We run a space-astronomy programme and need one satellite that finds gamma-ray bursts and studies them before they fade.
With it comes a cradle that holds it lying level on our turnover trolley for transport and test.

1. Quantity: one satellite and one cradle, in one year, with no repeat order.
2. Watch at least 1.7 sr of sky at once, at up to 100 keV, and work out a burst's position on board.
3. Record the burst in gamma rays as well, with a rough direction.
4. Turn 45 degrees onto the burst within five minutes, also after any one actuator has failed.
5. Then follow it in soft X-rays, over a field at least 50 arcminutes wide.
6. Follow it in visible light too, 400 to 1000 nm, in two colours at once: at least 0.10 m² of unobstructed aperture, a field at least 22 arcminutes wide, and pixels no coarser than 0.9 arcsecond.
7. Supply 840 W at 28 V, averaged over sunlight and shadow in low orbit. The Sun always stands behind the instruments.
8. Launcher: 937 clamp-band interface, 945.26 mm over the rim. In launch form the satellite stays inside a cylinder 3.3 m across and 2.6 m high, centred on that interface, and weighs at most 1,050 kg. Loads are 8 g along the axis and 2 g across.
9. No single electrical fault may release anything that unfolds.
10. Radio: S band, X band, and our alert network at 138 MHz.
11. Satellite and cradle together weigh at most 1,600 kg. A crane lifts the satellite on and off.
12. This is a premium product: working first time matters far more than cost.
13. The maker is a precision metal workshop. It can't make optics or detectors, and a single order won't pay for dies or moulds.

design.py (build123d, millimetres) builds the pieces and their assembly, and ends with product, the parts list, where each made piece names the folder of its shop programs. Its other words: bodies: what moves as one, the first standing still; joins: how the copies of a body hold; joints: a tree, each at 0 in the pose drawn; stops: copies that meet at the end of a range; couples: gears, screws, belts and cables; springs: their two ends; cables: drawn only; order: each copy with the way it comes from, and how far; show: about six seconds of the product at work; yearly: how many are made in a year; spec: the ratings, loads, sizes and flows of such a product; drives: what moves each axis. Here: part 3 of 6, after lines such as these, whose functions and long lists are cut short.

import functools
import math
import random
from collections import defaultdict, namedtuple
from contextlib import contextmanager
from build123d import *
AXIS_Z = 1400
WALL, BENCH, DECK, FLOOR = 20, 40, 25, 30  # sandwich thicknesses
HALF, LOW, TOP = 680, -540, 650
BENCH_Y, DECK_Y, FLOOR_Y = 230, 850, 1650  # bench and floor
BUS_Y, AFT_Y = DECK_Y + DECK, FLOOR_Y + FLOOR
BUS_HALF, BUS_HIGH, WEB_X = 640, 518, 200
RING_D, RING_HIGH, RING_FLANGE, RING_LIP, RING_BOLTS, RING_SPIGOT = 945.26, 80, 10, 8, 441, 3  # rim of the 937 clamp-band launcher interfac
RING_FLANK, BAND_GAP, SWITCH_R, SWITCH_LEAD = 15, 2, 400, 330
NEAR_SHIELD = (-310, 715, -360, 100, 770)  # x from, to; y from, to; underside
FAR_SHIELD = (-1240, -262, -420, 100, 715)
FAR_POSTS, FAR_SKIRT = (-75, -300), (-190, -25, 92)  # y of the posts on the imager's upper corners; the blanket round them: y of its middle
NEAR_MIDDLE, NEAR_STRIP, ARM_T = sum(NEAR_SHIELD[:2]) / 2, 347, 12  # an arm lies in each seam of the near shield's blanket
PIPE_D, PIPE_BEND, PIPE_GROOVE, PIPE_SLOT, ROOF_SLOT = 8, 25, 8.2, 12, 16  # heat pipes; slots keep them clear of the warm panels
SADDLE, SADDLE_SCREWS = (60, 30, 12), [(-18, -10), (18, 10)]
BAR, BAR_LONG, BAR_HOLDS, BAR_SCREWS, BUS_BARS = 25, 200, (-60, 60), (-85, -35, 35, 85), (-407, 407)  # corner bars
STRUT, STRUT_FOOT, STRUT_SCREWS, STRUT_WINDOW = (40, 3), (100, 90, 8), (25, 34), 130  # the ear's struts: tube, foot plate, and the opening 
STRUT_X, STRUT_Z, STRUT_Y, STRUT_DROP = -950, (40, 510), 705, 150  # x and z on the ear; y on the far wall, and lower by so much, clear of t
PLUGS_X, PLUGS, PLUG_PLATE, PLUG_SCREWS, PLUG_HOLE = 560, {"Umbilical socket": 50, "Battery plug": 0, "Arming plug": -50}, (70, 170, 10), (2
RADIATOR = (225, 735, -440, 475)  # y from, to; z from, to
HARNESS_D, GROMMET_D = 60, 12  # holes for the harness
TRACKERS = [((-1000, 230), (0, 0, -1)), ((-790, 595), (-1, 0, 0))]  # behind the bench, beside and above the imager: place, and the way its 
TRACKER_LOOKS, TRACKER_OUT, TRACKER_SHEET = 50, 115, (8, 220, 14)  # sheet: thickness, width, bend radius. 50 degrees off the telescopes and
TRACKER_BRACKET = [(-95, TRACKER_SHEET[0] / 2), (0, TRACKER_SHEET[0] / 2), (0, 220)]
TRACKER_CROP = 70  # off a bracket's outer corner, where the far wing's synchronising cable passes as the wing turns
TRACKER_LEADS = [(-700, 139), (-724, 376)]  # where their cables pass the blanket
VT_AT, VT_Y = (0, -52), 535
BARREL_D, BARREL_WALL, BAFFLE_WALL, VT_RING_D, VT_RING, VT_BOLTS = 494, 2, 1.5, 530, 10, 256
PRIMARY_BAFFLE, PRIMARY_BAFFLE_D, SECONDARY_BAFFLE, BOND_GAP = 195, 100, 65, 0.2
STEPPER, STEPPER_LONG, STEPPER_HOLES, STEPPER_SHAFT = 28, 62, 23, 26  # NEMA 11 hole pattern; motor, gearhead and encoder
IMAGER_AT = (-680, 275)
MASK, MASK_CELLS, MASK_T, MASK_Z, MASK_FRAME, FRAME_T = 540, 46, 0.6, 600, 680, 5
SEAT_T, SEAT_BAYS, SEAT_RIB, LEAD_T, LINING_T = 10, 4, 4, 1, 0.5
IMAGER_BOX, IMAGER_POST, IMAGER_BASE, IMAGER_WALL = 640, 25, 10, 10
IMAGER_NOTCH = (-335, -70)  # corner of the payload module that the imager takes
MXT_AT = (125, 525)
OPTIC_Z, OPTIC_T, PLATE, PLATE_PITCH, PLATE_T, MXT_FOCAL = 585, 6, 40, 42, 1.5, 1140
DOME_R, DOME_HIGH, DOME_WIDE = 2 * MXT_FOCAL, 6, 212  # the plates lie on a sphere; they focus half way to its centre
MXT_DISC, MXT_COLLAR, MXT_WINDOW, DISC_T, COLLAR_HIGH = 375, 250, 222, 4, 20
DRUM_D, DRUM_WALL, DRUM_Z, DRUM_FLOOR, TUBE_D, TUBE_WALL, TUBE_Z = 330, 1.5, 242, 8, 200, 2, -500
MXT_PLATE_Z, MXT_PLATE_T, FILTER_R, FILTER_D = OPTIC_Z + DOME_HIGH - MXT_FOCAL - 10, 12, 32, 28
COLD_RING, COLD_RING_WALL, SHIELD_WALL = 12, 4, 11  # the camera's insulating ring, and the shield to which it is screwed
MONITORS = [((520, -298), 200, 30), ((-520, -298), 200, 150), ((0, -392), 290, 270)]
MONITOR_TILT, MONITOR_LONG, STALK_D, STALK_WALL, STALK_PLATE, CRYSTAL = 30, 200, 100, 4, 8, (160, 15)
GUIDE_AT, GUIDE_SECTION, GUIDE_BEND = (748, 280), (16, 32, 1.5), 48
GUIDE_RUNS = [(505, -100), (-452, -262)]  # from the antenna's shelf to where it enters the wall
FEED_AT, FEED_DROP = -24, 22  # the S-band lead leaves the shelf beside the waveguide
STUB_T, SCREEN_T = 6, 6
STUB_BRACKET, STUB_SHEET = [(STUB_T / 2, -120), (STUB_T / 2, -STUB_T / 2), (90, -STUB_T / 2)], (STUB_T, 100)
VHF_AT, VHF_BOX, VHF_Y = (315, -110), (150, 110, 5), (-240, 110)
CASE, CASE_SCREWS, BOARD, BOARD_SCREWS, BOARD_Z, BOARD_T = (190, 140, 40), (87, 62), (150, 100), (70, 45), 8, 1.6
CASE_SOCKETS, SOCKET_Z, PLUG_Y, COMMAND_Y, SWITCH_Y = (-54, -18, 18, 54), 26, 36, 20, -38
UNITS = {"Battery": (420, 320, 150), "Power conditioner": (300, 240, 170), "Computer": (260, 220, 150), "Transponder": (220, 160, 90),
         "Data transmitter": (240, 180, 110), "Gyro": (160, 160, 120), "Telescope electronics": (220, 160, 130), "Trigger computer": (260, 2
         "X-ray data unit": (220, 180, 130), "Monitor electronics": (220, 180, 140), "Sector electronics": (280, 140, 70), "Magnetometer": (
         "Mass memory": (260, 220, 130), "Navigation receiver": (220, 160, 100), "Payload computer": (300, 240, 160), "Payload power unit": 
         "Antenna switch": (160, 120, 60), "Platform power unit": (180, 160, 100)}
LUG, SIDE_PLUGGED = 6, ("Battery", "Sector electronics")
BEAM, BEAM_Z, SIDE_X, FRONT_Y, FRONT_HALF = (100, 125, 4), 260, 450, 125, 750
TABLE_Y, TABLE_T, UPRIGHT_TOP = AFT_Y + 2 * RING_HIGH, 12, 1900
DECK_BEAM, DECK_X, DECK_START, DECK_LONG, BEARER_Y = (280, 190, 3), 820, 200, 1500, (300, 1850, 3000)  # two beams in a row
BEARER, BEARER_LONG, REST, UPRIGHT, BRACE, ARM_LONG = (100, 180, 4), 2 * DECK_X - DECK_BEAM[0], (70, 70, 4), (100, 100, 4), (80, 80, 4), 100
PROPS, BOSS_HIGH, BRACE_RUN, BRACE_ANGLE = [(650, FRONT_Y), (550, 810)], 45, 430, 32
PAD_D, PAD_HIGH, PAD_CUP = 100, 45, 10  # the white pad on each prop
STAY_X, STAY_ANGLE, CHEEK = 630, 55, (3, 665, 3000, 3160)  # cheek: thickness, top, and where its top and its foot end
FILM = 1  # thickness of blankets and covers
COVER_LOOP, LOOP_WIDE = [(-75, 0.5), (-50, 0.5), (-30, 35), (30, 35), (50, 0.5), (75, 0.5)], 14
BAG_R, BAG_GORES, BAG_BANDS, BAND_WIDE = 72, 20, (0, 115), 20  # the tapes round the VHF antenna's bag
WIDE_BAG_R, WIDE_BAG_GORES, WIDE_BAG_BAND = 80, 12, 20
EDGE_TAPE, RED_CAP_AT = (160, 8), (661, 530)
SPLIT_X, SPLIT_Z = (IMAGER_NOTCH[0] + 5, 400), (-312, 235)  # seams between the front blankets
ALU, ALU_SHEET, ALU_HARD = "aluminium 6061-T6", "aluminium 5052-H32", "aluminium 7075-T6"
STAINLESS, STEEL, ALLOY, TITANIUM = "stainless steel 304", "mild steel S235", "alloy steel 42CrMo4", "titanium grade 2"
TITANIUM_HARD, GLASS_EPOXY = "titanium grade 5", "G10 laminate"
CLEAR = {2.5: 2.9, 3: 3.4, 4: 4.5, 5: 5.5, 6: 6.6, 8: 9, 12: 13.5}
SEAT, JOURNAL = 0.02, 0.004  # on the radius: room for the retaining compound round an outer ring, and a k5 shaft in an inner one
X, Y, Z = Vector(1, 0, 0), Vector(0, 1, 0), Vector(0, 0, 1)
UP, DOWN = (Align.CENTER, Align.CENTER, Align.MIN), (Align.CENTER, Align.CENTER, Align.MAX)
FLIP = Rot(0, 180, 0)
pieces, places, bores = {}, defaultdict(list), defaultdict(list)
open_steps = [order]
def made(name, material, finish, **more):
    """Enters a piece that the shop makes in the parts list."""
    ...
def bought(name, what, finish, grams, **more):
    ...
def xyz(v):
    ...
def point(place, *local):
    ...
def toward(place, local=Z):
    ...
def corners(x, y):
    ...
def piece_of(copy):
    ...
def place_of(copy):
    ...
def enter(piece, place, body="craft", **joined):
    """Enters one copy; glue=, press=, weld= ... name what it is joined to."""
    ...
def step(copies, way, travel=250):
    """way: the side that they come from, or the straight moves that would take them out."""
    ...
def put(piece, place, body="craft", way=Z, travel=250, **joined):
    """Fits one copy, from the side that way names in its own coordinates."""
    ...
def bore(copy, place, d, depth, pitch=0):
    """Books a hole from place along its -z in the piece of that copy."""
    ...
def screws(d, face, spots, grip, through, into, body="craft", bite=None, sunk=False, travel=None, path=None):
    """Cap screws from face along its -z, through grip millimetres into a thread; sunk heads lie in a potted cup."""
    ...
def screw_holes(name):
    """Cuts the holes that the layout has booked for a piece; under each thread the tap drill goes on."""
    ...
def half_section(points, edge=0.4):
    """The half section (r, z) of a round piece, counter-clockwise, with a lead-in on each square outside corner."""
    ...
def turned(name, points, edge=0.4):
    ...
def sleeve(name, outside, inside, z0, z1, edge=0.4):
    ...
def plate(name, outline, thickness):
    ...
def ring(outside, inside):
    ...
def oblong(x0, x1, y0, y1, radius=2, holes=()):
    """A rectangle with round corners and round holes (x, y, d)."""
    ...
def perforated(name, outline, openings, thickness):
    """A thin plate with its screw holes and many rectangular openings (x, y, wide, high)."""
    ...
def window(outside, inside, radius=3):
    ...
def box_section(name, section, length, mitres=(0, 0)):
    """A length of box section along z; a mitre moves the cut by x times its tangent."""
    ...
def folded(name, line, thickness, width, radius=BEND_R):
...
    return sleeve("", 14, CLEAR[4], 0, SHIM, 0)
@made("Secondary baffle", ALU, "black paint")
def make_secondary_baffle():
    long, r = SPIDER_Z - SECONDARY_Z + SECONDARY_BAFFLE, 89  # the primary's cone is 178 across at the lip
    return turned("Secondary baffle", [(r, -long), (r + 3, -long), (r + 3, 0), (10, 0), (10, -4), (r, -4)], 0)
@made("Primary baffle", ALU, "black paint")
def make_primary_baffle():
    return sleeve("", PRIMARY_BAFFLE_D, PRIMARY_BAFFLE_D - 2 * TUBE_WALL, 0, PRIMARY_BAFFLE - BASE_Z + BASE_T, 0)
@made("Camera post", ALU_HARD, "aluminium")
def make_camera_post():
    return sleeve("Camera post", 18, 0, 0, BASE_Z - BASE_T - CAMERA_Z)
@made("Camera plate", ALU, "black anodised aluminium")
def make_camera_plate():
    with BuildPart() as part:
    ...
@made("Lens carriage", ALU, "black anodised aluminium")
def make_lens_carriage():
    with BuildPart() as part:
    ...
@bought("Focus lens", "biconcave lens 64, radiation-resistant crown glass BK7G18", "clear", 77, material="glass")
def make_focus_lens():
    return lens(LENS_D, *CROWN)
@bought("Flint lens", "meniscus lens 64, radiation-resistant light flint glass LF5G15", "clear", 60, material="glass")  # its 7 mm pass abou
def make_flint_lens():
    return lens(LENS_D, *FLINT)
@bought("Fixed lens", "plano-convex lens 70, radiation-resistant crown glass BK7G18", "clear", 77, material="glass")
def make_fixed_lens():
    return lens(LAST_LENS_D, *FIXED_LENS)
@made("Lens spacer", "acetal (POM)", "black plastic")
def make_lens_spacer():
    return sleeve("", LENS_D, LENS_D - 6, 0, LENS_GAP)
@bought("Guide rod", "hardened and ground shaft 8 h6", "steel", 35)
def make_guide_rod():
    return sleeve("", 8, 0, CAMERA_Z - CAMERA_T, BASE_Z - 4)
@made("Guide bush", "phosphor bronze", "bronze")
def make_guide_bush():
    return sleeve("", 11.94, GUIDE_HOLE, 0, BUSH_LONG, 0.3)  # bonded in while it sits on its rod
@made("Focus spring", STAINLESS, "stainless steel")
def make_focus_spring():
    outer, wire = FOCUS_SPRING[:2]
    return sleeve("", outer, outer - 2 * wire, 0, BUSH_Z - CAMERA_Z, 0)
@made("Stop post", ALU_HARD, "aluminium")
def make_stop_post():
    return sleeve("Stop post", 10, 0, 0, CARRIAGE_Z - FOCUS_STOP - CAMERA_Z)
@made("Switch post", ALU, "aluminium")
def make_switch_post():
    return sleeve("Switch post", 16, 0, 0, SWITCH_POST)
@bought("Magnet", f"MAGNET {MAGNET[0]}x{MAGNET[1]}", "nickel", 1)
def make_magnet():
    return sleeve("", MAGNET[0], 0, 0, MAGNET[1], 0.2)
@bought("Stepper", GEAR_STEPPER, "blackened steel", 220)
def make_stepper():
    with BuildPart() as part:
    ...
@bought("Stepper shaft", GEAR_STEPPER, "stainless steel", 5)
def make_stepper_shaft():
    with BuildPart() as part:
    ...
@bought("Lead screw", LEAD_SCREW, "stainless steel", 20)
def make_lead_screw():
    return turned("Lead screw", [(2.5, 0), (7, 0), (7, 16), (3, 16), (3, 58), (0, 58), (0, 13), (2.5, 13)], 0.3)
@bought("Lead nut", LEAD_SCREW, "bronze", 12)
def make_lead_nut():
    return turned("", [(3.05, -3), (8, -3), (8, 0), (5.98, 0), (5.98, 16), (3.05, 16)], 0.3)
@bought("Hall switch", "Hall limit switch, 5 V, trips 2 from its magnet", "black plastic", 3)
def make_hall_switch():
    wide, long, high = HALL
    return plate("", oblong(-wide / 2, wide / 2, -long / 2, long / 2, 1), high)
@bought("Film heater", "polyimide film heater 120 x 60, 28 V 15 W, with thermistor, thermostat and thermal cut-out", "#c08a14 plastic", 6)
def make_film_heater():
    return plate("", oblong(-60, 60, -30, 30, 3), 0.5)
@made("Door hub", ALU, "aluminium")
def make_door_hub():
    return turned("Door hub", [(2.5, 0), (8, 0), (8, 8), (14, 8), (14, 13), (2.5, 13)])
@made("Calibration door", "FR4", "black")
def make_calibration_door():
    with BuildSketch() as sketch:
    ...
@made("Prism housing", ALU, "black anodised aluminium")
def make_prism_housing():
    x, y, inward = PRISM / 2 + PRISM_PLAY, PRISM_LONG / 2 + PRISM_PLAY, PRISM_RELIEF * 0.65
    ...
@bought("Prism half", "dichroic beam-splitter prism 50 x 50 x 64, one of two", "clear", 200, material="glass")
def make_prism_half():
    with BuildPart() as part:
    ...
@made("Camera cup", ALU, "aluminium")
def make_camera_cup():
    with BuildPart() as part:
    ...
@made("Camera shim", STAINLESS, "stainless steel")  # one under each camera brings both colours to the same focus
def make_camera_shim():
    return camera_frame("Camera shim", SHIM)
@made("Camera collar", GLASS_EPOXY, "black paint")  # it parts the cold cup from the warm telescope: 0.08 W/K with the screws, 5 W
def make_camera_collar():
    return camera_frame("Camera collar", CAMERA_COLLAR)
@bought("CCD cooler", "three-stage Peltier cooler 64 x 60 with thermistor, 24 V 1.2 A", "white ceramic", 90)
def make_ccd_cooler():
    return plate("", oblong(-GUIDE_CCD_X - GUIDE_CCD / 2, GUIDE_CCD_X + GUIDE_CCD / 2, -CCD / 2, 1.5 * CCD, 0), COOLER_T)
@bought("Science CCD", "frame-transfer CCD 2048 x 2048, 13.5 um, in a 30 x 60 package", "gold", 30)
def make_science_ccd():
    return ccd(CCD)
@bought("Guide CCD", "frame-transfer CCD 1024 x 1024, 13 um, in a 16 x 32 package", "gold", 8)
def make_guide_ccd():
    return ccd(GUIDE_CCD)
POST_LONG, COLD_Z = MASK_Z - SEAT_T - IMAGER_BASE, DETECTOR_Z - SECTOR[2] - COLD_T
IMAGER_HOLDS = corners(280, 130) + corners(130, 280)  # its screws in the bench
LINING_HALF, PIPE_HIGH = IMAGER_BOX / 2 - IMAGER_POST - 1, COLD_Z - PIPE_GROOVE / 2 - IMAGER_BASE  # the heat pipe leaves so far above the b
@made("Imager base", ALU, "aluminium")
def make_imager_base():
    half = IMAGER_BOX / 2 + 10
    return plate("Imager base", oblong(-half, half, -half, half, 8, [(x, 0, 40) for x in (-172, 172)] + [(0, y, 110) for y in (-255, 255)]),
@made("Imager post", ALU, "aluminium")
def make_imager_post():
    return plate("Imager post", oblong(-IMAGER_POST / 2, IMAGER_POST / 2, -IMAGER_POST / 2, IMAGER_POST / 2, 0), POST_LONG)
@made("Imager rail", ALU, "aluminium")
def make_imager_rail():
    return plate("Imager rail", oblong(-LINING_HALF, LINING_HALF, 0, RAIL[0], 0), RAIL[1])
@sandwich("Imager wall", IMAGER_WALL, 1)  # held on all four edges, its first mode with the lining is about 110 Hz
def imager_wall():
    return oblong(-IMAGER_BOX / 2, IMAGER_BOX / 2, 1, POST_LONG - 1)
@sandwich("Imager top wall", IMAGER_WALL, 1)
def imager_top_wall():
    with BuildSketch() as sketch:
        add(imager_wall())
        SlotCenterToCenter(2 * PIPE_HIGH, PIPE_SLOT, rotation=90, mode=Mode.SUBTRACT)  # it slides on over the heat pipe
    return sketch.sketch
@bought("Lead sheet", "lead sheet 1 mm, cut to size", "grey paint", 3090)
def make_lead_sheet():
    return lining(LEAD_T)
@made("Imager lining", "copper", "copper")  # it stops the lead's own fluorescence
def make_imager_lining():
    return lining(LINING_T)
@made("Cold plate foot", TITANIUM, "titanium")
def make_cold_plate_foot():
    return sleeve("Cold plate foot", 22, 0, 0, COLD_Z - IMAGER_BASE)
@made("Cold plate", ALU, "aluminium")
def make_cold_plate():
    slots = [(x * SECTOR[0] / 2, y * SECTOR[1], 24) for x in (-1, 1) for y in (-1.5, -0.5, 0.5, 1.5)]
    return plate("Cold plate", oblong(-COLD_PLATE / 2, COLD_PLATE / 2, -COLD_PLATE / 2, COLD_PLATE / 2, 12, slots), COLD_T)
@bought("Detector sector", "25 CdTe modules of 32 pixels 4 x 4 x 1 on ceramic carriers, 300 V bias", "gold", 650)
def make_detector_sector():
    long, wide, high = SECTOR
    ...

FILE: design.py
@bought("Coded mask", "tantalum foil 0.6 mm, perforated to pattern by its supplier", "#3a3a3c paint", 3300, material="tantalum")  # closed cells pass 1% at 100 keV
def make_coded_mask():
    cell, luck, openings = MASK / MASK_CELLS, random.Random(40), []
    for row in range(MASK_CELLS):  # 40% open, with a web round each opening
        column = luck.choice((0, 1))
        while column < MASK_CELLS:
            run = min(luck.choice((1, 2, 2, 3, 4)), MASK_CELLS - column)
            openings.append(((column + run / 2) * cell - MASK / 2, (row + 0.5) * cell - MASK / 2, run * cell - 1.5, cell - 1.5))
            column += run + luck.choice((1, 2, 3, 3))
    half = MASK_FRAME / 2
    return perforated("Coded mask", oblong(-half, half, -half, half, 3), openings, MASK_T)


@made("Mask seat", TITANIUM, "titanium")  # the foil is bonded to its rim and its ribs: first mode about 80 Hz
def make_mask_seat():
    pitch = (MASK + SEAT_RIB) / SEAT_BAYS
    with BuildSketch() as sketch:
        RectangleRounded(MASK_FRAME, MASK_FRAME, 3)
        with GridLocations(pitch, pitch, SEAT_BAYS, SEAT_BAYS):
            RectangleRounded(pitch - SEAT_RIB, pitch - SEAT_RIB, 3, mode=Mode.SUBTRACT)
    return plate("Mask seat", sketch.sketch, SEAT_T)


@made("Mask frame", TITANIUM, "#77787a paint")
def make_mask_frame():
    return plate("Mask frame", window(MASK_FRAME, MASK), FRAME_T)


@made("Warning placard", "acrylic", "#c8372d plastic")
def make_warning_placard():
    return plate("", oblong(-145, 145, -140, 140), 1)


# ---------------------------------------------------------------- X-ray telescope
DRUM_BORE = DRUM_D - 2 * DRUM_WALL - 2 * BOND_GAP


def dome_sag(r):
    return DOME_R - math.sqrt(DOME_R ** 2 - r ** 2)


@made("X-ray tube", ALU, "black paint")
def make_x_ray_tube():
    return sleeve("", TUBE_D, TUBE_D - 2 * TUBE_WALL, TUBE_Z, DRUM_Z + DRUM_FLOOR, 0)


@made("X-ray flange", TITANIUM, "titanium")
def make_x_ray_flange():
    return plate("X-ray flange", oblong(-145, 145, -145, 118, 20, [(0, 0, TUBE_D + 0.2)]), 10)


@made("Drum", ALU_SHEET, "black paint")
def make_drum():
    return plate("", ring(DRUM_D, DRUM_D - 2 * DRUM_WALL), OPTIC_Z - OPTIC_T - DRUM_Z)


@made("Drum floor", ALU, "aluminium")
def make_drum_floor():
    return plate("", ring(DRUM_BORE, TUBE_D + 0.2), DRUM_FLOOR)


@made("Drum ring", ALU, "aluminium")
def make_drum_ring():
    return plate("Drum ring", ring(DRUM_BORE, DRUM_D - 34), 10)


@made("Optic frame", ALU, "#7a4a44 paint")
def make_optic_frame():
    top = OPTIC_T + DOME_HIGH
    with BuildPart() as part:
        Cylinder(DRUM_D / 2, OPTIC_T, align=UP)
        extrude(oblong(-DOME_WIDE / 2, DOME_WIDE / 2, -DOME_WIDE / 2, DOME_WIDE / 2, 3), top)
        with BuildSketch(Plane.XZ):
            with BuildLine():
                rim = (DRUM_D / 2, top - dome_sag(DRUM_D / 2))
                TangentArc((0, top), rim, tangent=(1, 0))
                Polyline(rim, (rim[0], 0), (0, 0), (0, top))
            make_face()
        revolve(axis=Axis.Z, mode=Mode.INTERSECT)
        with BuildSketch():
            with GridLocations(PLATE_PITCH, PLATE_PITCH, 5, 5):
                RectangleRounded(PLATE - 4, PLATE - 4, 1)
        extrude(amount=top, mode=Mode.SUBTRACT)
        screw_holes("Optic frame")
    return part.part


@bought("Micropore plate", f"micropore optic 40 x 40, slumped to R {DOME_R}, 40 um pores along its radii, iridium coated, aluminium filter", "#d4d4d8 paint", 3)
def make_micropore_plate():
    with BuildPart() as part:
        with BuildSketch(Plane.XZ):
            with BuildLine():
                for z in (0, PLATE_T):
                    TangentArc((0, z), (PLATE, z - dome_sag(PLATE)), tangent=(1, 0))
                for x, z in ((0, 0), (PLATE, -dome_sag(PLATE))):
                    Line((x, z), (x, z + PLATE_T))
            make_face()
        revolve(axis=Axis.Z)
        Box(PLATE, PLATE, PLATE, mode=Mode.INTERSECT)
    return part.part


@made("Optic disc", ALU, "#8d8880 paint")
def make_optic_disc():
    with BuildSketch() as sketch:
        Circle(MXT_DISC / 2)
        RectangleRounded(MXT_WINDOW, MXT_WINDOW, 3, mode=Mode.SUBTRACT)
    return plate("Optic disc", sketch.sketch, DISC_T)


@made("Optic collar", ALU, "aluminium")
def make_optic_collar():
    return plate("Optic collar", window(MXT_COLLAR, MXT_WINDOW), COLLAR_HIGH)


@made("X-ray camera shield", ALU, "aluminium")
def make_x_ray_camera_shield():
    r, spigot, inside, foot = TUBE_D / 2, TUBE_D / 2 - TUBE_WALL - 0.1, TUBE_D / 2 - SHIELD_WALL, MXT_PLATE_Z + COLD_RING
    return turned("X-ray camera shield", [(inside, foot), (r, foot), (r, TUBE_Z), (spigot, TUBE_Z), (spigot, TUBE_Z + 15), (25, TUBE_Z + 15), (25, TUBE_Z - 12), (inside, TUBE_Z - 12)])


@made("X-ray camera ring", GLASS_EPOXY, "black paint")  # it parts the cold plate from the warm shield and tube: 0.13 W/K with the screws, 8 W
def make_x_ray_camera_ring():
    r = TUBE_D / 2
    with BuildSketch() as sketch:
        add(ring(TUBE_D, TUBE_D - 2 * COLD_RING_WALL))
        with PolarLocations(r - SHIELD_WALL / 2, 6):
            Circle(SHIELD_WALL / 2 - 0.5)
        fillet([v for v in sketch.vertices() if abs(math.hypot(v.X, v.Y) - r + COLD_RING_WALL) < 0.01], 5)
    return plate("X-ray camera ring", sketch.sketch, COLD_RING)


@made("X-ray camera plate", ALU, "aluminium")
def make_x_ray_camera_plate():
    with BuildPart() as part:
        Cylinder(TUBE_D / 2, MXT_PLATE_T, align=UP)
        with Locations((0, -FILTER_R, MXT_PLATE_T)):
            CounterBoreHole(8, 9.5 + SEAT, 10)
        screw_holes("X-ray camera plate")
    return part.part


@made("Filter wheel", ALU_HARD, "black anodised aluminium")
def make_filter_wheel():
    with BuildPart() as part:
        revolve(half_section([(2.5, -10), (5 + JOURNAL, -10), (5 + JOURNAL, 0), (6.2, 0), (6.2, 4), (8, 4), (8, 17), (FILTER_R + 20, 17), (FILTER_R + 20, 22), (2.5, 22)]), Axis.Z)
        with Locations((0, 0, 22)), PolarLocations(FILTER_R, 4):
            CounterBoreHole(FILTER_D / 2 - 1.5, FILTER_D / 2 + 0.05, 2)
        screw_holes("Filter wheel")
    return part.part


@bought("Optical filter", "aluminised polyimide filter in a 28 ring", "gold", 2)
def make_optical_filter():
    return sleeve("", FILTER_D, 0, 0, 2, 0)


@bought("Calibration source", "sealed iron-55 disc source, 28", "stainless steel", 8)
def make_calibration_source():
    return sleeve("", FILTER_D, 0, 0, 3, 0)


@made("Shutter disc", "copper", "copper")
def make_shutter_disc():
    return sleeve("", FILTER_D, 0, 0, 8)


@bought("X-ray detector", "pnCCD 256 x 256, 75 um, on its Peltier cooler with thermistor, 24 V 1.2 A", "gold", 35)
def make_x_ray_detector():
    with BuildPart() as part:
        Box(24, 24, 7, align=UP)
        Box(19.2, 19.2, 10, align=UP)
    return part.part


# ---------------------------------------------------------------- gamma-ray monitor: z from the stalk's end along the line of sight
def stalk(length):
    with BuildPart() as part:
        extrude(ring(STALK_D, STALK_D - 2 * STALK_WALL), length + STALK_D)
        split(bisect_by=Plane(Pos(0, 0, length - STALK_PLATE) * Rot(0, MONITOR_TILT, 0)), keep=Keep.BOTTOM)
    return part.part


@made("Short stalk", ALU, "aluminium")
def make_short_stalk():
    return stalk(MONITORS[0][1])


@made("Long stalk", ALU, "aluminium")
def make_long_stalk():
    return stalk(MONITORS[2][1])


@made("Stalk foot", ALU, "aluminium")
def make_stalk_foot():
    return plate("Stalk foot", oblong(-76, 76, -58, 58, 8, [(0, 0, HARNESS_D)]), STALK_PLATE)


@made("Stalk head", ALU, "aluminium")
def make_stalk_head():
    return plate("Stalk head", ring(126, 30), STALK_PLATE)


@made("Monitor housing", ALU, "aluminium")
def make_monitor_housing():
    top = MONITOR_LONG - 20
    return turned("Monitor housing", [(15, 0), (50, 0), (50, 80), (72, 120), (72, top - 10), (96, top - 10), (96, top), (66, top), (66, 118), (45, 80), (45, 6), (15, 6)], 0)


@made("Crystal can", ALU, "aluminium")
def make_crystal_can():
    r, high = CRYSTAL[0] / 2 + 0.2, CRYSTAL[1] + 1
    return turned("Crystal can", [(r, 0), (96, 0), (96, 5), (r + 4, 5), (r + 4, 20), (r - 5, 20), (r - 5, high), (r, high)])


@bought("Crystal", "sodium iodide scintillator 160 x 15, sealed, with beryllium window", "#d9d9d0 paint", 1180)
def make_crystal():
    return sleeve("", CRYSTAL[0], 0, 0, CRYSTAL[1] + 1)


@bought("Photomultiplier", "photomultiplier 130, potted in its magnetic shield", "black plastic", 900)
def make_photomultiplier():
    return turned("", [(0, 50), (30, 50), (30, 90), (65.9, 135), (65.9, MONITOR_LONG - 20), (0, MONITOR_LONG - 20)])


@bought("High-voltage supply", "photomultiplier base with preamplifier, 12 V in, 1200 V out", "aluminium", 250)
def make_high_voltage_supply():
    return sleeve("", 58, 0, 14, 50)


# ---------------------------------------------------------------- antennas and attitude sensors
def waveguide(name, run):
    """From the shelf along z, round one bend into the wall at -x."""
    deep, wide, wall = GUIDE_SECTION
    with BuildPart() as part:
        with BuildLine(Plane.XZ):
            FilletPolyline((0, 0), (0, run), (HALF + 0.5 - GUIDE_AT[0], run), radius=GUIDE_BEND)
        with BuildSketch():
            Rectangle(deep, wide)
            Rectangle(deep - 2 * wall, wide - 2 * wall, mode=Mode.SUBTRACT)
        sweep()
    return part.part


@made("Long waveguide", "aluminium 6061-T4", "#d5d9da paint")
def make_long_waveguide():
    return waveguide("Long waveguide", GUIDE_RUNS[0][1] - GUIDE_RUNS[0][0])


@made("Short waveguide", "aluminium 6061-T4", "#d5d9da paint")
def make_short_waveguide():
    return waveguide("Short waveguide", GUIDE_RUNS[1][1] - GUIDE_RUNS[1][0])


@made("Waveguide flange", ALU, "aluminium")
def make_waveguide_flange():
    with BuildSketch() as sketch:
        RectangleRounded(64, 50, 5)
        Rectangle(GUIDE_SECTION[1] + 0.3, GUIDE_SECTION[0] + 0.3, mode=Mode.SUBTRACT)
    return plate("Waveguide flange", sketch.sketch, 5)


@made("Waveguide clamp", ALU, "aluminium")
def make_waveguide_clamp():
    out = GUIDE_AT[0] - HALF - 0.5
    with BuildSketch() as sketch:
        add(oblong(-out, 12, -28, 28, 0))
        add(oblong(-GUIDE_SECTION[0] / 2, 20, -GUIDE_SECTION[1] / 2 - 0.15, GUIDE_SECTION[1] / 2 + 0.15, 0), mode=Mode.SUBTRACT)
        add(oblong(-out + 18, -20, -16, 16, 5), mode=Mode.SUBTRACT)
    return plate("Waveguide clamp", sketch.sketch, 10)


@made("Antenna shelf", ALU, "aluminium")
def make_antenna_shelf():
    with BuildSketch() as sketch:
        add(oblong(HALF - GUIDE_AT[0], 56, -54, 54, 0))
        fillet(sketch.vertices().group_by(Axis.X)[-1], 20)
        Rectangle(GUIDE_SECTION[0] - 3, GUIDE_SECTION[1] - 3, mode=Mode.SUBTRACT)
        with Locations((FEED_AT, 0)):
            Circle(GROMMET_D / 2, mode=Mode.SUBTRACT)
    return plate("Antenna shelf", sketch.sketch, 10)


@bought("Helix antenna", "quadrifilar helix antenna with feed and radome, S and X band", "white plastic", 650)
def make_helix_antenna():
    return turned("Helix antenna", [(0, 0), (44, 0), (44, 100), (30, 120), (14, 262), (0, 262)])


@bought("Stub antenna", "conical navigation antenna with radome", "white plastic", 420)
def make_stub_antenna():
    return turned("Stub antenna", [(0, 0), (40, 0), (40, 20), (14, 170), (0, 170)])


@made("Stub bracket", ALU_SHEET, "aluminium")
def make_stub_bracket():
    return folded("Stub bracket", STUB_BRACKET, *STUB_SHEET)


@made("Antenna screen", ALU_SHEET, "aluminium")
def make_antenna_screen():
    with BuildSketch() as sketch:
        Polygon((0, 30), (0, -60), (215, -220), (335, -140), (130, -34), (80, -34), (80, 30), align=None)
        fillet(sketch.vertices(), 3)
    return plate("Antenna screen", sketch.sketch, SCREEN_T)


@made("VHF boom", ALU, "#e6eae6 paint")
def make_vhf_boom():
    return box_section("VHF boom", VHF_BOX, VHF_Y[1] - VHF_Y[0])


@made("Boom cap", ALU, "#e6eae6 paint")
def make_boom_cap():
    w, h, wall = VHF_BOX
    return plate("", oblong(-w / 2, w / 2, -h / 2, h / 2, 2 * wall), 2)


@bought("VHF antenna", "VHF helix antenna with radome, 138 MHz", "#dfe3d8 plastic", 1600)
def make_vhf_antenna():
    return turned("VHF antenna", [(0, 0), (77, 0), (77, 5), (60, 5), (60, 30), (66, 30), (66, 252), (0, 252)])


@bought("Disc antenna", "navigation message patch antenna on its stalk, with radome", "#eeeee8 plastic", 700)
def make_disc_antenna():
    face = Plane((0, 0, 105), z_dir=(0.62, -0.77, -0.1))
    with BuildPart() as part:
        Cylinder(30, 5, align=UP)
        Cylinder(12, 105, align=UP)
        with Locations(face):
            Cylinder(30, 60)
        with BuildSketch(face.offset(30)):
            Circle(62)
        extrude(amount=22)
        with BuildSketch(face.offset(52)):
            Circle(52)
            with PolarLocations(0, 2, 40, 180):
                Rectangle(110, 24, mode=Mode.SUBTRACT)
        extrude(amount=-8, mode=Mode.SUBTRACT)
        screw_holes("Disc antenna")
    return part.part


@bought("Star tracker", "star tracker with baffle, 28 V 8 W", "black paint", 3200)
def make_star_tracker():
    with BuildPart() as part:
        extrude(oblong(-80, 80, -60, 60, 8), LUG)
        extrude(oblong(-56, 56, -56, 56, 8), 120)
        with BuildSketch(Plane.XY.offset(72)):
            Polygon((0, 56), (38, 56), (40, 70), (54, 124), (51, 124), (34, 70), (0, 70), align=None)
        revolve(axis=Axis((0, 0, 72), Y))
        screw_holes("Star tracker")
    return part.part


@made("Tracker bracket", ALU_SHEET, "aluminium")
def make_tracker_bracket():
    thick, wide, _ = TRACKER_SHEET
    top = TRACKER_BRACKET[-1][1]
    with BuildPart() as part:
        add(folded("Tracker bracket", TRACKER_BRACKET, *TRACKER_SHEET))
        with BuildSketch(Plane.YZ):
            Polygon((wide / 2, top - TRACKER_CROP), (wide / 2, top), (wide / 2 - TRACKER_CROP, top), align=None)
        extrude(amount=thick, both=True, mode=Mode.SUBTRACT)
    return part.part


@bought("Sun sensor", "digital Sun sensor, 5 V", "aluminium", 350)
def make_sun_sensor():
    with BuildPart() as part:
        extrude(oblong(-62, 62, -20, 20, 6), LUG)
        Cylinder(40, 105, align=UP)
        screw_holes("Sun sensor")
    return part.part


@bought("Torque rod", "magnetic torque rod 100 A m2, 28 V 0.2 A", "black paint", 4200)
def make_torque_rod():
    with BuildPart() as part:
        with Locations((0, 0, 28)):
            Cylinder(19, 700, rotation=(0, 90, 0))
        with Locations((-220, 0, 0), (220, 0, 0)):
            Box(24, 76, LUG, align=UP)
            Box(24, 44, 50, align=UP)
        screw_holes("Torque rod")
    return part.part


@bought("Target", "alignment target under its cap", "black plastic", 6)
def make_target():
    return plate("", oblong(-13, 13, -10, 10, 3), 10)


@bought("Tape", "polyimide tape, 30 x 16", "#c08a14 plastic", 0.1)
def make_tape():
    return plate("", oblong(-15, 15, -8, 8, 0), 0.3)


@bought("Blue tape", "masking tape, 60 x 18", "#2f62c4 plastic", 0.2)
def make_blue_tape():
    return plate("", oblong(-30, 30, -9, 9, 0), 0.3)


@bought("Red tape", "warning tape, 50 x 16", "#c8221a plastic", 0.2)
def make_red_tape():
    return plate("", oblong(-25, 25, -8, 8, 0), 0.3)


@bought("Edge tape", "polyimide tape, 160 x 8", "#c08a14 plastic", 0.4)
def make_edge_tape():
    long, wide = EDGE_TAPE
    return plate("", oblong(-long / 2, long / 2, -wide / 2, wide / 2, 0), 0.3)


@bought("Red cap", "dust cap over an alignment target, 40", "#a8201a plastic", 12)
def make_red_cap():
    return turned("", [(18, 0), (20, 0), (20, 30), (15, 35), (0, 35), (0, 33), (14, 33), (18, 29)])


@bought("Gold cap", "dust cap over an alignment target, 22", "gold", 3)
def make_gold_cap():
    return turned("", [(0, 0), (11, 0), (11, 6), (7, 10), (0, 10)])


# ---------------------------------------------------------------- electronics
@made("Electronics case", ALU, "black anodised aluminium")
def make_electronics_case():
    long, wide, high = CASE
    with BuildPart() as part:
        extrude(oblong(-long / 2, long / 2, -wide / 2, wide / 2, 6), high)
        with BuildSketch(Plane.XY.offset(BOARD_Z)) as room:
            Rectangle(long - 8, wide - 14)
            with Locations(*corners(long / 2, wide / 2)):
                Rectangle(30, 32, mode=Mode.SUBTRACT)
            add(oblong(-long / 2 + 15, long / 2 - 15, -wide / 2 + 7, wide / 2 - 7, 0))
            fillet(room.vertices(), 4.2)
        extrude(amount=high, mode=Mode.SUBTRACT)
        with BuildSketch(Plane.XY.offset(3)) as well:
            Rectangle(2 * BOARD_SCREWS[0] - 10, BOARD[1] + 16)
            Rectangle(BOARD[0] + 16, 2 * BOARD_SCREWS[1] - 10)
            fillet(well.vertices(), 4.2)
        extrude(amount=BOARD_Z, mode=Mode.SUBTRACT)
        screw_holes("Electronics case")
    return part.part


@made("Case lid", ALU, "black anodised aluminium")
def make_case_lid():
    return plate("Case lid", oblong(-CASE[0] / 2, CASE[0] / 2, -CASE[1] / 2, CASE[1] / 2, 6), 2)


def case_board(name):
    return plate(name, oblong(-BOARD[0] / 2, BOARD[0] / 2, -BOARD[1] / 2, BOARD[1] / 2, 3), BOARD_T)


@made("Power board", "FR4", "green")
def make_power_board():
    return case_board("Power board")


@made("Stepper board", "FR4", "green")
def make_stepper_board():
    return case_board("Stepper board")


@made("Cooler board", "FR4", "green")
def make_cooler_board():
    return case_board("Cooler board")


def connector(name):
    """Where a unit's connector stands: on top, or on a side where there is no room above for the plug."""
    long, wide, high = UNITS[name]
    return Pos(0, wide / 2 - 3, high / 2) * Rot(-90, 0, 0) if name in SIDE_PLUGGED else Pos(0, 0, high)


def unit(name):
    """A qualified unit in its ribbed case, with a lug along each end and its keyed connector."""
    long, wide, high = UNITS[name]
    with BuildPart() as part:
        extrude(oblong(-long / 2 - 18, long / 2 + 18, -wide / 2, wide / 2, 5), LUG)
        Box(long, wide - 6, high, align=UP)
        with GridLocations(long / 4, 0, 4, 1):
            Box(4, wide, high, align=UP)
        with Locations(connector(name)):
            Box(54, 16, 12, align=UP)
        screw_holes(name)
    return part.part


@bought("Battery", "lithium-ion battery 7s, 25.2 V 120 Ah, with protection and thermistors", "black anodised aluminium", 26000)
def make_battery():
    return unit("Battery")


@bought("Power conditioner", "solar array regulator and battery charger, 28 V 900 W", "black anodised aluminium", 13000)
def make_power_conditioner():
    return unit("Power conditioner")


@bought("Computer", "on-board computer with watchdog and limited 5, 12 and 28 V sensor outlets, 28 V 30 W", "black anodised aluminium", 10000)
def make_computer():
    return unit("Computer")


@bought("Transponder", "S-band transponder with VHF transmitter, 28 V 30 W", "black anodised aluminium", 4500)
def make_transponder():
    return unit("Transponder")


@bought("Data transmitter", "X-band transmitter, 28 V 60 W", "black anodised aluminium", 6000)
def make_data_transmitter():
    return unit("Data transmitter")


@bought("Antenna switch", "latching coaxial transfer switches for VHF, S and X band, 28 V", "black anodised aluminium", 1200)
def make_antenna_switch():
    return unit("Antenna switch")


@bought("Gyro", "three-axis fibre-optic gyro, 28 V 12 W", "black anodised aluminium", 4500)
def make_gyro():
    return unit("Gyro")


@bought("Telescope electronics", "instrument electronics unit (main, video, focal plane or thermal control), 28 V 15 W", "black anodised aluminium", 5500)
def make_telescope_electronics():
    return unit("Telescope electronics")


@bought("Trigger computer", "burst trigger computer, 28 V 35 W", "black anodised aluminium", 8500)
def make_trigger_computer():
    return unit("Trigger computer")


@bought("X-ray data unit", "X-ray camera data unit, 28 V 30 W", "black anodised aluminium", 6500)
def make_x_ray_data_unit():
    return unit("X-ray data unit")


@bought("Monitor electronics", "gamma-ray monitor electronics, 28 V 20 W", "black anodised aluminium", 7000)
def make_monitor_electronics():
    return unit("Monitor electronics")


@bought("Sector electronics", "front-end electronics for four detector sectors, 28 V 20 W", "black anodised aluminium", 3500)
def make_sector_electronics():
    return unit("Sector electronics")


@bought("Mass memory", "solid-state recorder, 28 V 20 W", "black anodised aluminium", 9000)
def make_mass_memory():
    return unit("Mass memory")


@bought("Navigation receiver", "navigation receiver and short-message terminal, 28 V 15 W", "black anodised aluminium", 4500)
def make_navigation_receiver():
    return unit("Navigation receiver")


@bought("Payload computer", "payload data handling unit, 28 V 40 W", "black anodised aluminium", 14000)
def make_payload_computer():
    return unit("Payload computer")


@bought("Payload power unit", "payload power distribution unit with latching current limiters, 28 V 25 A", "black anodised aluminium", 11000)
def make_payload_power_unit():
    return unit("Payload power unit")


@bought("Platform power unit", "platform power distribution unit, 28 V 8 A: six outlets with latching current limiters, three reversing torque-rod drivers; it takes 5 W", "black anodised aluminium", 3500)
def make_platform_power_unit():
    return unit("Platform power unit")


@bought("Heater controller", "heater and thermistor controller, 28 V 100 W", "black anodised aluminium", 5000)
def make_heater_controller():
    return unit("Heater controller")


@bought("Magnetometer", "three-axis fluxgate magnetometer, 12 V", "black anodised aluminium", 300)
def make_magnetometer():
    return unit("Magnetometer")


@bought("Separation switch", "separation switch, 28 V 10 A, normally closed", "aluminium", 90)
def make_separation_switch():
    with BuildPart() as part:
        extrude(oblong(-35, 35, -15, 15, 4), LUG)
        Cylinder(13, 50, align=UP)
        Cylinder(4, RING_HIGH, align=UP)  # held in by the striker; it closes when the rings part
        screw_holes("Separation switch")
    return part.part


@made("Plug plate", ALU, "aluminium")  # outside the launch ring, where a hand reaches it on the stand and on the launcher
def make_plug_plate():
    wide, long, thick = PLUG_PLATE
    return plate("Plug plate", oblong(-wide / 2, wide / 2, -long / 2, long / 2, 6), thick)


PLUG_THREAD = [{"male": True, "d": 20, "pitch": 1.5, "from": [0, 0, 0], "to": [0, 0, -8]}]


@bought("Umbilical socket", "lanyard-release umbilical socket on an M20 x 1.5 thread, with its cap, 19 contacts of 7.5 A", "nickel", 45, threads=PLUG_THREAD)
def make_umbilical_socket():
    return socket(20, 24)


@bought("Battery plug", "keyed panel socket on an M20 x 1.5 thread, with the bridging plug that connects the battery, 4 contacts of 40 A", "#2e7d46 paint", 50, threads=PLUG_THREAD)
def make_battery_plug():
    return socket(20, 24)


@bought("Arming plug", "keyed panel socket on an M20 x 1.5 thread, with the bridging plug that closes the firing line, 4 contacts of 16 A", "#2e7d46 paint", 45, threads=PLUG_THREAD)
def make_arming_plug():
    return socket(20, 24)


# ---------------------------------------------------------------- blankets and ground covers
def about(centre, x0, x1, z0, z1):
    return (x0 - centre[0], x1 - centre[0], z0 - centre[1], z1 - centre[1])


@blanket("Telescope blanket")
def telescope_blanket():
    r, foot = BARREL_D / 2, about(VT_AT, *SPLIT_X, *SPLIT_Z)
    return tent([(0, foot), (35, r + 45), (110, r + 24), (335, r + 4)], 48, 45, 16)


@blanket("X-ray blanket")
def x_ray_blanket():
    r, foot = MXT_DISC / 2, about(MXT_AT, FAR_SHIELD[1] + 7, HALF, SPLIT_Z[1], NEAR_SHIELD[4] - 28)
    eave = foot[3] - 8
    wedge = [(-300, -170), (-150, -265), (300, -265), (430, -170), (470, eave), (-330, eave)]
    nose = [(-215, -90), (-90, -215), (90, -215), (215, -90), (215, eave - 4), (-215, eave - 4)]
    return tent([(0, foot), (30, wedge), (265, nose), (310, r + 12), (OPTIC_Z - BENCH_Y + 2, r + 4)], 36, 75, 12)


def stalk_tent(k, *foot):
    centre, long, _ = MONITORS[k]
    return tent([(0, about(centre, *foot)), (22, (-125, 125, -120, 68) if k == 2 else 135), (70, 95), (long - 42, 70)], 30, 36, 16)


@blanket("Near stalk blanket")
def near_stalk_blanket():
    return stalk_tent(0, SPLIT_X[1], HALF, LOW, -60)


@blanket("Far stalk blanket")
def far_stalk_blanket():
    return stalk_tent(1, -HALF, SPLIT_X[0], LOW, IMAGER_NOTCH[1] - 2)


@blanket("Low stalk blanket")
def low_stalk_blanket():
    return stalk_tent(2, *SPLIT_X, LOW, SPLIT_Z[0])


@blanket("Monitor hood")
def monitor_hood():
    return tent([(0, 112), (50, 108), (98, 102), (100, 80), (112, 45)], 16, 45, 12, crown=122, taped=(2, 3))


@blanket("Monitor collar")
def monitor_collar():
    return tent([(0, 112), (45, 94), (95, 72)], 16, 30, 10)


@blanket("Telescope cover", "#b01e1e fabric")
def telescope_cover():
    r = BARREL_D / 2
    return tent([(0, r + 12), (70, r + 9), (118, r + 6), (130, r + 1), (130, r - 6), (138, r - 30), (142, 60)], 40, 70, 7, crown=143, taped=(2, 3, 4, 6))


@made("Cover loop", "fabric", "#d0506a fabric")
def make_cover_loop():
    return folded("", COVER_LOOP, FILM, LOOP_WIDE)


@blanket("Top antenna bag", "#c8221a fabric")
def top_antenna_bag():
    return tent([(0, 61), (70, 58), (130, 36), (158, 18), (160, 12)], 12, 35, 5, crown=160, taped=(3, 4))


@blanket("Wide antenna bag", "#c8221a fabric")
def wide_antenna_bag():
    band = [(z, WIDE_BAG_R) for z in (0, WIDE_BAG_BAND, WIDE_BAG_BAND + BAND_WIDE)]
    return tent([*band, (85, 77), (130, 50), (158, 20), (160, 12)], WIDE_BAG_GORES, 40, 9, crown=160, taped=(1, 2, 5, 6))


@blanket("VHF bag", "#a8201a fabric")
def vhf_bag():
    bands = [(z + end, BAG_R) for z in BAG_BANDS for end in (0, BAND_WIDE)]
    return tent([*bands, (215, 70), (226, 67), (226, 55)], BAG_GORES, 50, 2, crown=226, taped=range(1, 7))


def band(r, gores):
    with BuildSketch() as sketch:
        RegularPolygon(r + FILM + 0.4, gores)
        RegularPolygon(r + FILM + 0.1, gores, mode=Mode.SUBTRACT)
    return plate("", sketch.sketch, BAND_WIDE)


@bought("Bag band", "white cloth tape 20 wide, one turn", "#e2dcd6 fabric", 2)
def make_bag_band():
    return band(BAG_R, BAG_GORES)


@bought("Antenna band", "white cloth tape 20 wide, one turn", "#e2dcd6 fabric", 2)
def make_antenna_band():
    return band(WIDE_BAG_R, WIDE_BAG_GORES)


@blanket("Sensor bag", "#a8201a fabric")
def sensor_bag():
    return tent([(0, 50), (84, 45), (90, 42), (90, 30)], 14, 30, 4, crown=90, taped=(1, 2, 3))


@blanket("Antenna wrap", "gold")
def antenna_wrap():
    return tent([(0, 53), (100, 46)], 14, 24, 6)


@blanket("Wall blanket")
def wall_blanket():
    return quilt(RADIATOR[0] - 3, TOP - LOW, 55)


@blanket("Top border")
def top_border():
    return quilt(535, TOP - RADIATOR[3], 50, 10)


@blanket("Low border")
def low_border():
    return quilt(405, RADIATOR[2] - LOW, 34, 10)


@blanket("Rear border")
def rear_border():
    return quilt(BUS_Y - RADIATOR[1], RADIATOR[3] - RADIATOR[2], 46, 10)


@blanket("Far blanket")
def far_blanket():
    return quilt(270, IMAGER_NOTCH[1] - 2 - LOW, 70)


@blanket("Front blanket")
def front_blanket():
    return quilt(HALF - SPLIT_X[1], SPLIT_Z[1] + 60, 56, 20)


@blanket("Deck blanket")
def deck_blanket():
    return quilt(2 * HALF, 540, 85, 16)


@blanket("Bus blanket")
def bus_blanket():
    return quilt(2 * BUS_HALF, 640, 95, 16)


@blanket("Imager blanket")
def imager_blanket():
    return quilt(IMAGER_BOX - 40, POST_LONG - 4, 80, 10)


@blanket("Imager top blanket")
def imager_top_blanket():
    return quilt(IMAGER_BOX - 40, POST_LONG - 4 - PIPE_HIGH - PIPE_SLOT / 2, 80, 10)


@blanket("Brow blanket")  # on the deck's rear, where it stands above the bus and sees the Sun
def brow_blanket():
    return quilt(2 * BUS_HALF, TOP - BUS_HIGH - WALL - 4, 50, 10)


def floor_blanket(outline):
    """Blankets keep the Sun off the floor: they let in about 20 W. They lie flat, with taped edges, and are pierced round the screws' heads."""
    with BuildSketch() as sketch:
        add(outline)
        with Locations(*[h.at[:2] for h in bores["Floor core"] if h.d in (CLEAR[5], CLEAR[6])]):
            Circle(6, mode=Mode.SUBTRACT)
    return plate("", sketch.sketch, FILM)


@made("Floor blanket", "fabric", "silver")  # one of two, outside the launch ring
def make_floor_blanket():
    wide, long, _ = PLUG_PLATE
    with BuildSketch() as sketch:
        add(oblong(0, BUS_HALF, -BUS_HIGH, BUS_HIGH, 0, [(0, 0, RING_D - 22)]))
        with Locations((PLUGS_X, 0)):
            RectangleRounded(wide + 2, long + 2, 7, mode=Mode.SUBTRACT)
    return floor_blanket(sketch.sketch)


@made("Ear blanket", "fabric", "silver")  # behind the bench's ear and its window, which see the Sun as well
def make_ear_blanket():
    (x, z), half = IMAGER_AT, IMAGER_BOX / 2 + 10
    foot = -TRACKER_BRACKET[0][0]
    with BuildSketch() as sketch:
        add(oblong(x - half, -HALF - 2, z - half, z + half, 5, [(STRUT_X, spot, STRUT_WINDOW) for spot in STRUT_Z] + [(*spot, 2 * GROMMET_D) for spot in TRACKER_LEADS]))
        with Locations(*[(x + u, z + v) for u, v in IMAGER_HOLDS if u < 0]):
            Circle(6, mode=Mode.SUBTRACT)
        for spot, (u, _, v) in TRACKERS:
            with Locations(Plane(spot, x_dir=(u, v)).location * Pos(-foot / 2, 0)):
                RectangleRounded(foot + 14, TRACKER_SHEET[1] + 6, 3, mode=Mode.SUBTRACT)
    return plate("", sketch.sketch, FILM)


@made("Ring blanket", "fabric", "silver")  # inside the launch ring
def make_ring_blanket():
    with BuildSketch() as sketch:
        Circle(RING_D / 2 - 45)
        with Locations((0, SWITCH_R), (0, -SWITCH_R)):
            RectangleRounded(72, 32, 5, mode=Mode.SUBTRACT)
        with Locations(*SWITCH_LEADS):
            Circle(GROMMET_D / 2, mode=Mode.SUBTRACT)
    return floor_blanket(sketch.sketch)


@blanket("Near shield blanket")
def near_shield_blanket():
    return quilt(NEAR_STRIP - ARM_T - 4, -NEAR_SHIELD[2], 80, 10)


@blanket("Far shield blanket")
def far_shield_blanket():
    """It slopes from the far shield's rim down to the imager, round the posts."""
    (x0, x1, y0, _, _), (middle, back, deep), half = FAR_SHIELD, FAR_SKIRT, MASK_FRAME / 2 + 10
    foot = (x0 - IMAGER_AT[0], x1 - IMAGER_AT[0], middle - back, middle - y0)
    top, rows = (-half, half, foot[2] + 25, foot[3] - 45), []
    inset = lambda box, by: [side - math.copysign(by, side) for side in box]
    hem, cuff = [inset(foot, by) for by in (0, 3, 6)], [inset(top, -3), top]
    for z, (left, right, near, far) in zip((0, 0, 3, deep / 2, deep - 12, deep), [*hem, [(a + b) / 2 for a, b in zip(hem[2], top)], *cuff]):
        ends = [(right, near), (right, far), (left, far), (left, near)]
        row = [Vector(*a, z) + (Vector(b) - Vector(a)) * k / n for a, b, n in zip(ends, ends[1:] + ends[:1], (5, 11, 5, 11)) for k in range(n)]
        if z > 3:  # blunt corners
            row = [(row[k - 1] + p + row[(k + 1) % len(row)]) / 3 for k, p in enumerate(row)]
        rows.append([tuple(xyz(p)) for p in row])
    return crumple(rows, True, lambda j, i: j != len(hem), 10)


def make_telescope_blanket():
    return draped("Telescope blanket")


def make_x_ray_blanket():
    return draped("X-ray blanket")


def make_near_stalk_blanket():
    return draped("Near stalk blanket")


def make_far_stalk_blanket():
    return draped("Far stalk blanket")


def make_low_stalk_blanket():
    return draped("Low stalk blanket")


def make_monitor_hood():
    return draped("Monitor hood")


def make_monitor_collar():
    return draped("Monitor collar")


def make_telescope_cover():
    return draped("Telescope cover")


def make_top_antenna_bag():
    return draped("Top antenna bag")


def make_wide_antenna_bag():
    return draped("Wide antenna bag")


def make_vhf_bag():
    return draped("VHF bag")


def make_sensor_bag():
    return draped("Sensor bag")


def make_antenna_wrap():
    return draped("Antenna wrap")


def make_wall_blanket():
    return draped("Wall blanket")


def make_top_border():
    return draped("Top border")


def make_low_border():
    return draped("Low border")


def make_rear_border():
    return draped("Rear border")


def make_far_blanket():
    return draped("Far blanket")


def make_front_blanket():
    return draped("Front blanket")


def make_deck_blanket():
    return draped("Deck blanket")


def make_bus_blanket():
    return draped("Bus blanket")


def make_imager_blanket():
    return draped("Imager blanket")


def make_imager_top_blanket():
    return draped("Imager top blanket")


def make_brow_blanket():
    return draped("Brow blanket")


def make_near_shield_blanket():
    return draped("Near shield blanket")

def make_far_shield_blanket():
    return draped("Far shield blanket")


# ---------------------------------------------------------------- stand
BEAM_TOP, POST_Y = BEAM_Z + BEAM[1], TABLE_Y + TABLE_T + BEAM[0] / 2
SIDE_LONG, BRACE_LONG = POST_Y - FRONT_Y, BRACE_RUN / math.cos(math.radians(BRACE_ANGLE))
HEAD_Y = POST_Y + (UPRIGHT[0] + BEARER[0]) / 2
STAY_LONG = (BEARER_Y[2] - HEAD_Y - BEARER[0] / 2) / math.cos(math.radians(STAY_ANGLE))


@made("Deck beam", STEEL, "light grey paint")
def make_deck_beam():
    w, h, t = DECK_BEAM
    return folded("Deck beam", DECK_CHANNEL, t, DECK_LONG)


DECK_CHANNEL = [(x * (DECK_BEAM[0] - DECK_BEAM[2]) / 2, z) for x, z in ((-1, 0), (-1, DECK_BEAM[1] - DECK_BEAM[2] / 2), (1, DECK_BEAM[1] - DECK_BEAM[2] / 2), (1, 0))]


@bought("Tread plate", "aluminium tread plate 3 mm, cut to size", "aluminium", 3300)
def make_tread_plate():
    with BuildPart() as part:
        Box(DECK_BEAM[0] - 24, DECK_LONG, 3, align=UP)
        with Locations(*[Location((i * 58, j * 58, 3), 45 + 90 * (i + j + 0.5)) for i in (-1.5, -0.5, 0.5, 1.5) for j in range(-12, 13)]):
            Box(48, 9, 1.5, align=UP)
        screw_holes("Tread plate")
    return part.part


@made("Bearer", STEEL, "light grey paint")
def make_bearer():
    return box_section("", BEARER, BEARER_LONG)


@made("Rest block", STEEL, "light grey paint")
def make_rest_block():
    return box_section("", REST, BEAM_Z - BEARER[1])


@made("Front beam", STEEL, "#e4e6e0 paint")
def make_front_beam():
    return box_section("Front beam", BEAM, 2 * FRONT_HALF)


@made("Side beam", STEEL, "#e4e6e0 paint")
def make_side_beam():
    return box_section("", BEAM, SIDE_LONG)


@made("Cross beam", STEEL, "#e4e6e0 paint")
def make_cross_beam():
    return box_section("", BEAM, 2 * SIDE_X - BEAM[0])


@made("Tie beam", STEEL, "#e4e6e0 paint")
def make_tie_beam():
    return box_section("Tie beam", BEAM, 2 * SIDE_X - BEAM[0])


@bought("Lifting eye", "eye bolt DIN 580 M12", "blackened steel", 180, threads=[{"male": True, "d": 12, "pitch": 1.75, "from": [0, 0, 0], "to": [0, 0, -20.5]}])
def make_lifting_eye():
    with BuildPart() as part:
        revolve(half_section([(0, -20.5), (6, -20.5), (6, 0), (15, 0), (15, 6), (9, 10), (0, 10)]), Axis.Z)
        with Locations((0, 0, 28)):
            Torus(21, 6, rotation=(0, 90, 0))
    return part.part

pieces["Nut M12"] = {"bought": "ISO4032 M12", "finish": "zinc steel"}


@made("Upright", STEEL, "#e4e6e0 paint")
def make_upright():
    return box_section("", UPRIGHT, UPRIGHT_TOP - BEAM_TOP)


@made("Brace", STEEL, "#e4e6e0 paint")
def make_brace():
    return box_section("", BRACE, BRACE_LONG, (BRACE_ANGLE - 90, BRACE_ANGLE))


@made("Stay", STEEL, "#e4e6e0 paint")
def make_stay():
    return box_section("", BRACE, STAY_LONG, (STAY_ANGLE - 90, STAY_ANGLE))


@made("Head beam", STEEL, "#e4e6e0 paint")
def make_head_beam():
    return box_section("", BEARER, BEARER_LONG)


@made("Cheek", STEEL, "#e4e6e0 paint")
def make_cheek():
    thick, top, top_end, foot_end = CHEEK
    with BuildSketch() as sketch:
        Polygon((TABLE_Y, BEARER[1]), (foot_end, BEARER[1]), (top_end, top), (TABLE_Y, top), align=None)
        fillet(sketch.vertices(), 10)
    return plate("", sketch.sketch, thick)


@made("Prop arm", STEEL, "#e4e6e0 paint")
def make_prop_arm():
    return box_section("Prop arm", BEAM, ARM_LONG)


@made("Beam cap", STEEL, "#e4e6e0 paint")
def make_beam_cap():
    return plate("", oblong(-BEAM[0] / 2, BEAM[0] / 2, -BEAM[1] / 2, BEAM[1] / 2, 2 * BEAM[2]), 4)


@made("Table", STEEL, "#e4e6e0 paint")
def make_table():
    half = SIDE_X + BEAM[0] / 2 - 15
    return plate("Table", oblong(-half, half, -half, half, 60, [(0, 0, 760)]), TABLE_T)


@made("Switch striker", STEEL, "#e4e6e0 paint")
def make_switch_striker():
    return sleeve("", 20, 0, 0, RING_HIGH)


@made("Prop boss", STEEL, "#e4e6e0 paint")
def make_prop_boss():
    return sleeve("Prop boss", 50, 0, 0, BOSS_HIGH)


PROP_TOP = AXIS_Z + LOW - PAD_HIGH + PAD_CUP
PROP_LONG = PROP_TOP - BEAM_Z + 55


@made("Prop pad", "acetal (POM)", "white plastic")  # it spreads the prop's load on the belly
def make_prop_pad():
    r, cup = PAD_D / 2, 28.1
    return turned("", [(cup, -PAD_CUP), (r - 12, -PAD_CUP), (r, 5), (r, PAD_HIGH - PAD_CUP), (0, PAD_HIGH - PAD_CUP), (0, 0), (cup, 0)])


@bought("Prop screw", "jack screw M24 with swivel pad", "blackened steel", 2700, threads=[{"male": True, "d": 24, "pitch": 3, "from": [0, 0, -80], "to": [0, 0, -PROP_LONG]}])
def make_prop_screw():
    with BuildPart() as part:
        revolve(half_section([(0, -PROP_LONG), (12, -PROP_LONG), (12, -45), (14, -45), (28, -35), (28, 0), (0, 0)], 1), Axis.Z)
        with BuildSketch(Plane.XY.offset(-80)):
            RegularPolygon(15, 6, major_radius=False)
        extrude(amount=35)
    return part.part


@bought("Prop nut", "ISO4035 M24", "blackened steel", 62)
def make_prop_nut():
    return hex_nut(24, 36, 12)


@bought("Clamp band", "ground clamp band for the 937 interface, one of two halves", "stainless steel", 3200)
def make_clamp_band():
    r = RING_D / 2
    with BuildPart() as part:
        groove = [(r - 9, flank(9)), (r + 1.5, flank(-1.5)), (r + 1.5, -flank(-1.5)), (r - 9, -flank(9))]
        revolve(half_section([(r - 9, -15), (r + 8, -15), (r + 8, 15), (r - 9, 15), *groove], 0), Axis.Z, 180)
        with Locations((-r - 20, 8, 0), (r + 20, 8, 0)):
            Box(30, 16, 30)
        split(bisect_by=Plane((0, BAND_GAP / 2, 0), z_dir=Y))  # the screws draw the halves up the flanks
        screw_holes("Clamp band")
    return part.part


# ---------------------------------------------------------------- layout, in the order of assembly
SIDES = {"near": Location(), "far": Pos(0, 0, AXIS_Z) * FLIP * Pos(0, 0, -AXIS_Z)}
OVER = Rot(180, 0, 0)
ports = {}  # where each unit's cable or heat pipe begins


def thickness_of(p):
    return sandwiches[piece_of(p.core)[:-5]][1]


def face(p, spot=(0, 0), side=1, turn=0):
    """A place on a panel's upper (1) or under (-1) side, z outward."""
    return p.place * Pos(*spot, thickness_of(p) * (side > 0)) * (Location() if side > 0 else OVER) * Rot(0, 0, turn)


def through(p, side, d, spots, into, bite=None):
    """Screws through a panel, from that side; in honeycomb they are sunk."""
    return screws(d, face(p, side=side), [(x, side * y) for x, y in spots], thickness_of(p), p.core, into, bite=bite, sunk="bought" in pieces[piece_of(p.core)])


def bar_screws(p, bars, way=X, spots=BAR_SCREWS, path=None):
    """Screws a panel to the corner bars that it meets."""
    for bar in bars:
        outside = place_of(bar) * Plane(way * (-BAR / 2 - thickness_of(p)), x_dir=Z, z_dir=-way).location
        screws(6, outside, [(z, 0) for z in spots], thickness_of(p), p.core, bar, sunk="bought" in pieces[piece_of(p.core)], path=path)


def corner_bars(p, side, spots, away, piece="Corner bar", holds=BAR_HOLDS):
    """Fits bars on a panel where another will meet it; away leads off that other panel."""
    bars = []
    for seat in (face(p, spot, side) for spot in spots):
        place = Plane(seat.position + (toward(seat) + away) * BAR / 2, x_dir=away, z_dir=away.cross(toward(seat))).location
        bars.append(put(piece, place, way=Y, travel=40, glue=p.over if side > 0 else p.under))
    bar_screws(p, bars, Y, holds)
    return bars


def plan(place, spots):
    """Spots of a place, as x and y on a level panel."""
    return [tuple(point(place, *spot, 0))[:2] for spot in spots]


def pipe_axis(saddle_place, along=0):
    return point(saddle_place, along, 0, PIPE_GROOVE / 2)


def saddle_pipe(piece, seat, bends, rests):
    """Lays a heat pipe from its seat on the cold sink, round its bends, to the last of its rests under a radiator; gives the saddles that are potted on it."""
    run = [pipe_axis(seat, -SADDLE[0] / 2), *bends, pipe_axis(rests[-1], SADDLE[0] / 2)]
    pipe_runs[piece] = [tuple(xyz((seat.inverse() * Pos(p)).position)) for p in run]
    pipe = put(piece, seat, travel=40)
    return [put("Radiator saddle" if k else "Pipe saddle", place, travel=15, glue=pipe) for k, place in enumerate([seat, *rests])]


def wind_on(piece, host, z):
    open_steps[-1].append({"put": [enter(piece, place_of(host) * Pos(0, 0, z), glue=host)], "in_place": "wound"})


def edge_tapes(middle, count, host):
    for k in range(count):
        put("Edge tape", middle * Pos((k - (count - 1) / 2) * (EDGE_TAPE[0] + 1), 0, 0), travel=5, glue=host)


def grommets(p, side, spots, piece="Grommet"):
    for spot in spots:
        put(piece, face(p, spot, side), travel=25, glue=p.core)


def mount(piece, p, spot, side, lugs, turn=0, d=5, thick=LUG):
    """Screws a unit onto a panel by its lugs."""
    place = face(p, spot, side, turn)
    copy = put(piece, place, travel=60)
    screws(d, place * Pos(0, 0, thick), lugs, thick, copy, p.core)
    return copy


def mount_unit(piece, p, spot, side, turn=0):
    long, wide, high = UNITS[piece]
    copy = mount(piece, p, spot, side, corners(long / 2 + 9, wide / 2 - 12), turn)
    ports[copy] = place_of(copy) * connector(piece) * Pos(0, 0, 12)


def mount_case(board, p, spot, side, turn=0):
    place = face(p, spot, side, turn)
    case = put("Electronics case", place, travel=60)
    for k, x in enumerate(CASE_SOCKETS):
        mouth = place * Pos(x, CASE[1] / 2, SOCKET_Z) * Rot(-90, 0, 0)
        bore(case, mouth, 20, 10, 1.5)
        put("Case socket", mouth, travel=30)
        ports[f"{board}-{len(places[board]) + 1}", k] = mouth * Pos(0, 0, 26)
    card = put(board, place * Pos(0, 0, BOARD_Z), travel=60)
    screws(3, place * Pos(0, 0, BOARD_Z + BOARD_T), corners(*BOARD_SCREWS), BOARD_T, card, case, bite=4)
    lid = put("Case lid", place * Pos(0, 0, CASE[2]), travel=20)
    screws(4, place * Pos(0, 0, CASE[2] + 2), corners(*CASE_SCREWS), CASE[2] + 2, [lid, case], p.core)


def stepper(joint, place, host, thick, body):
    """A geared stepper behind a plate; gives its case and its output shaft."""
    case, shaft = enter("Stepper", place), enter("Stepper shaft", place, body)
    step([case, shaft], -toward(place), 40)
    screws(2.5, place * Pos(0, 0, thick), corners(STEPPER_HOLES / 2, STEPPER_HOLES / 2), thick, host, case)
    ports[joint] = place * Pos(STEPPER / 2, 0, -24) * Rot(0, 90, 0)
    return case, shaft
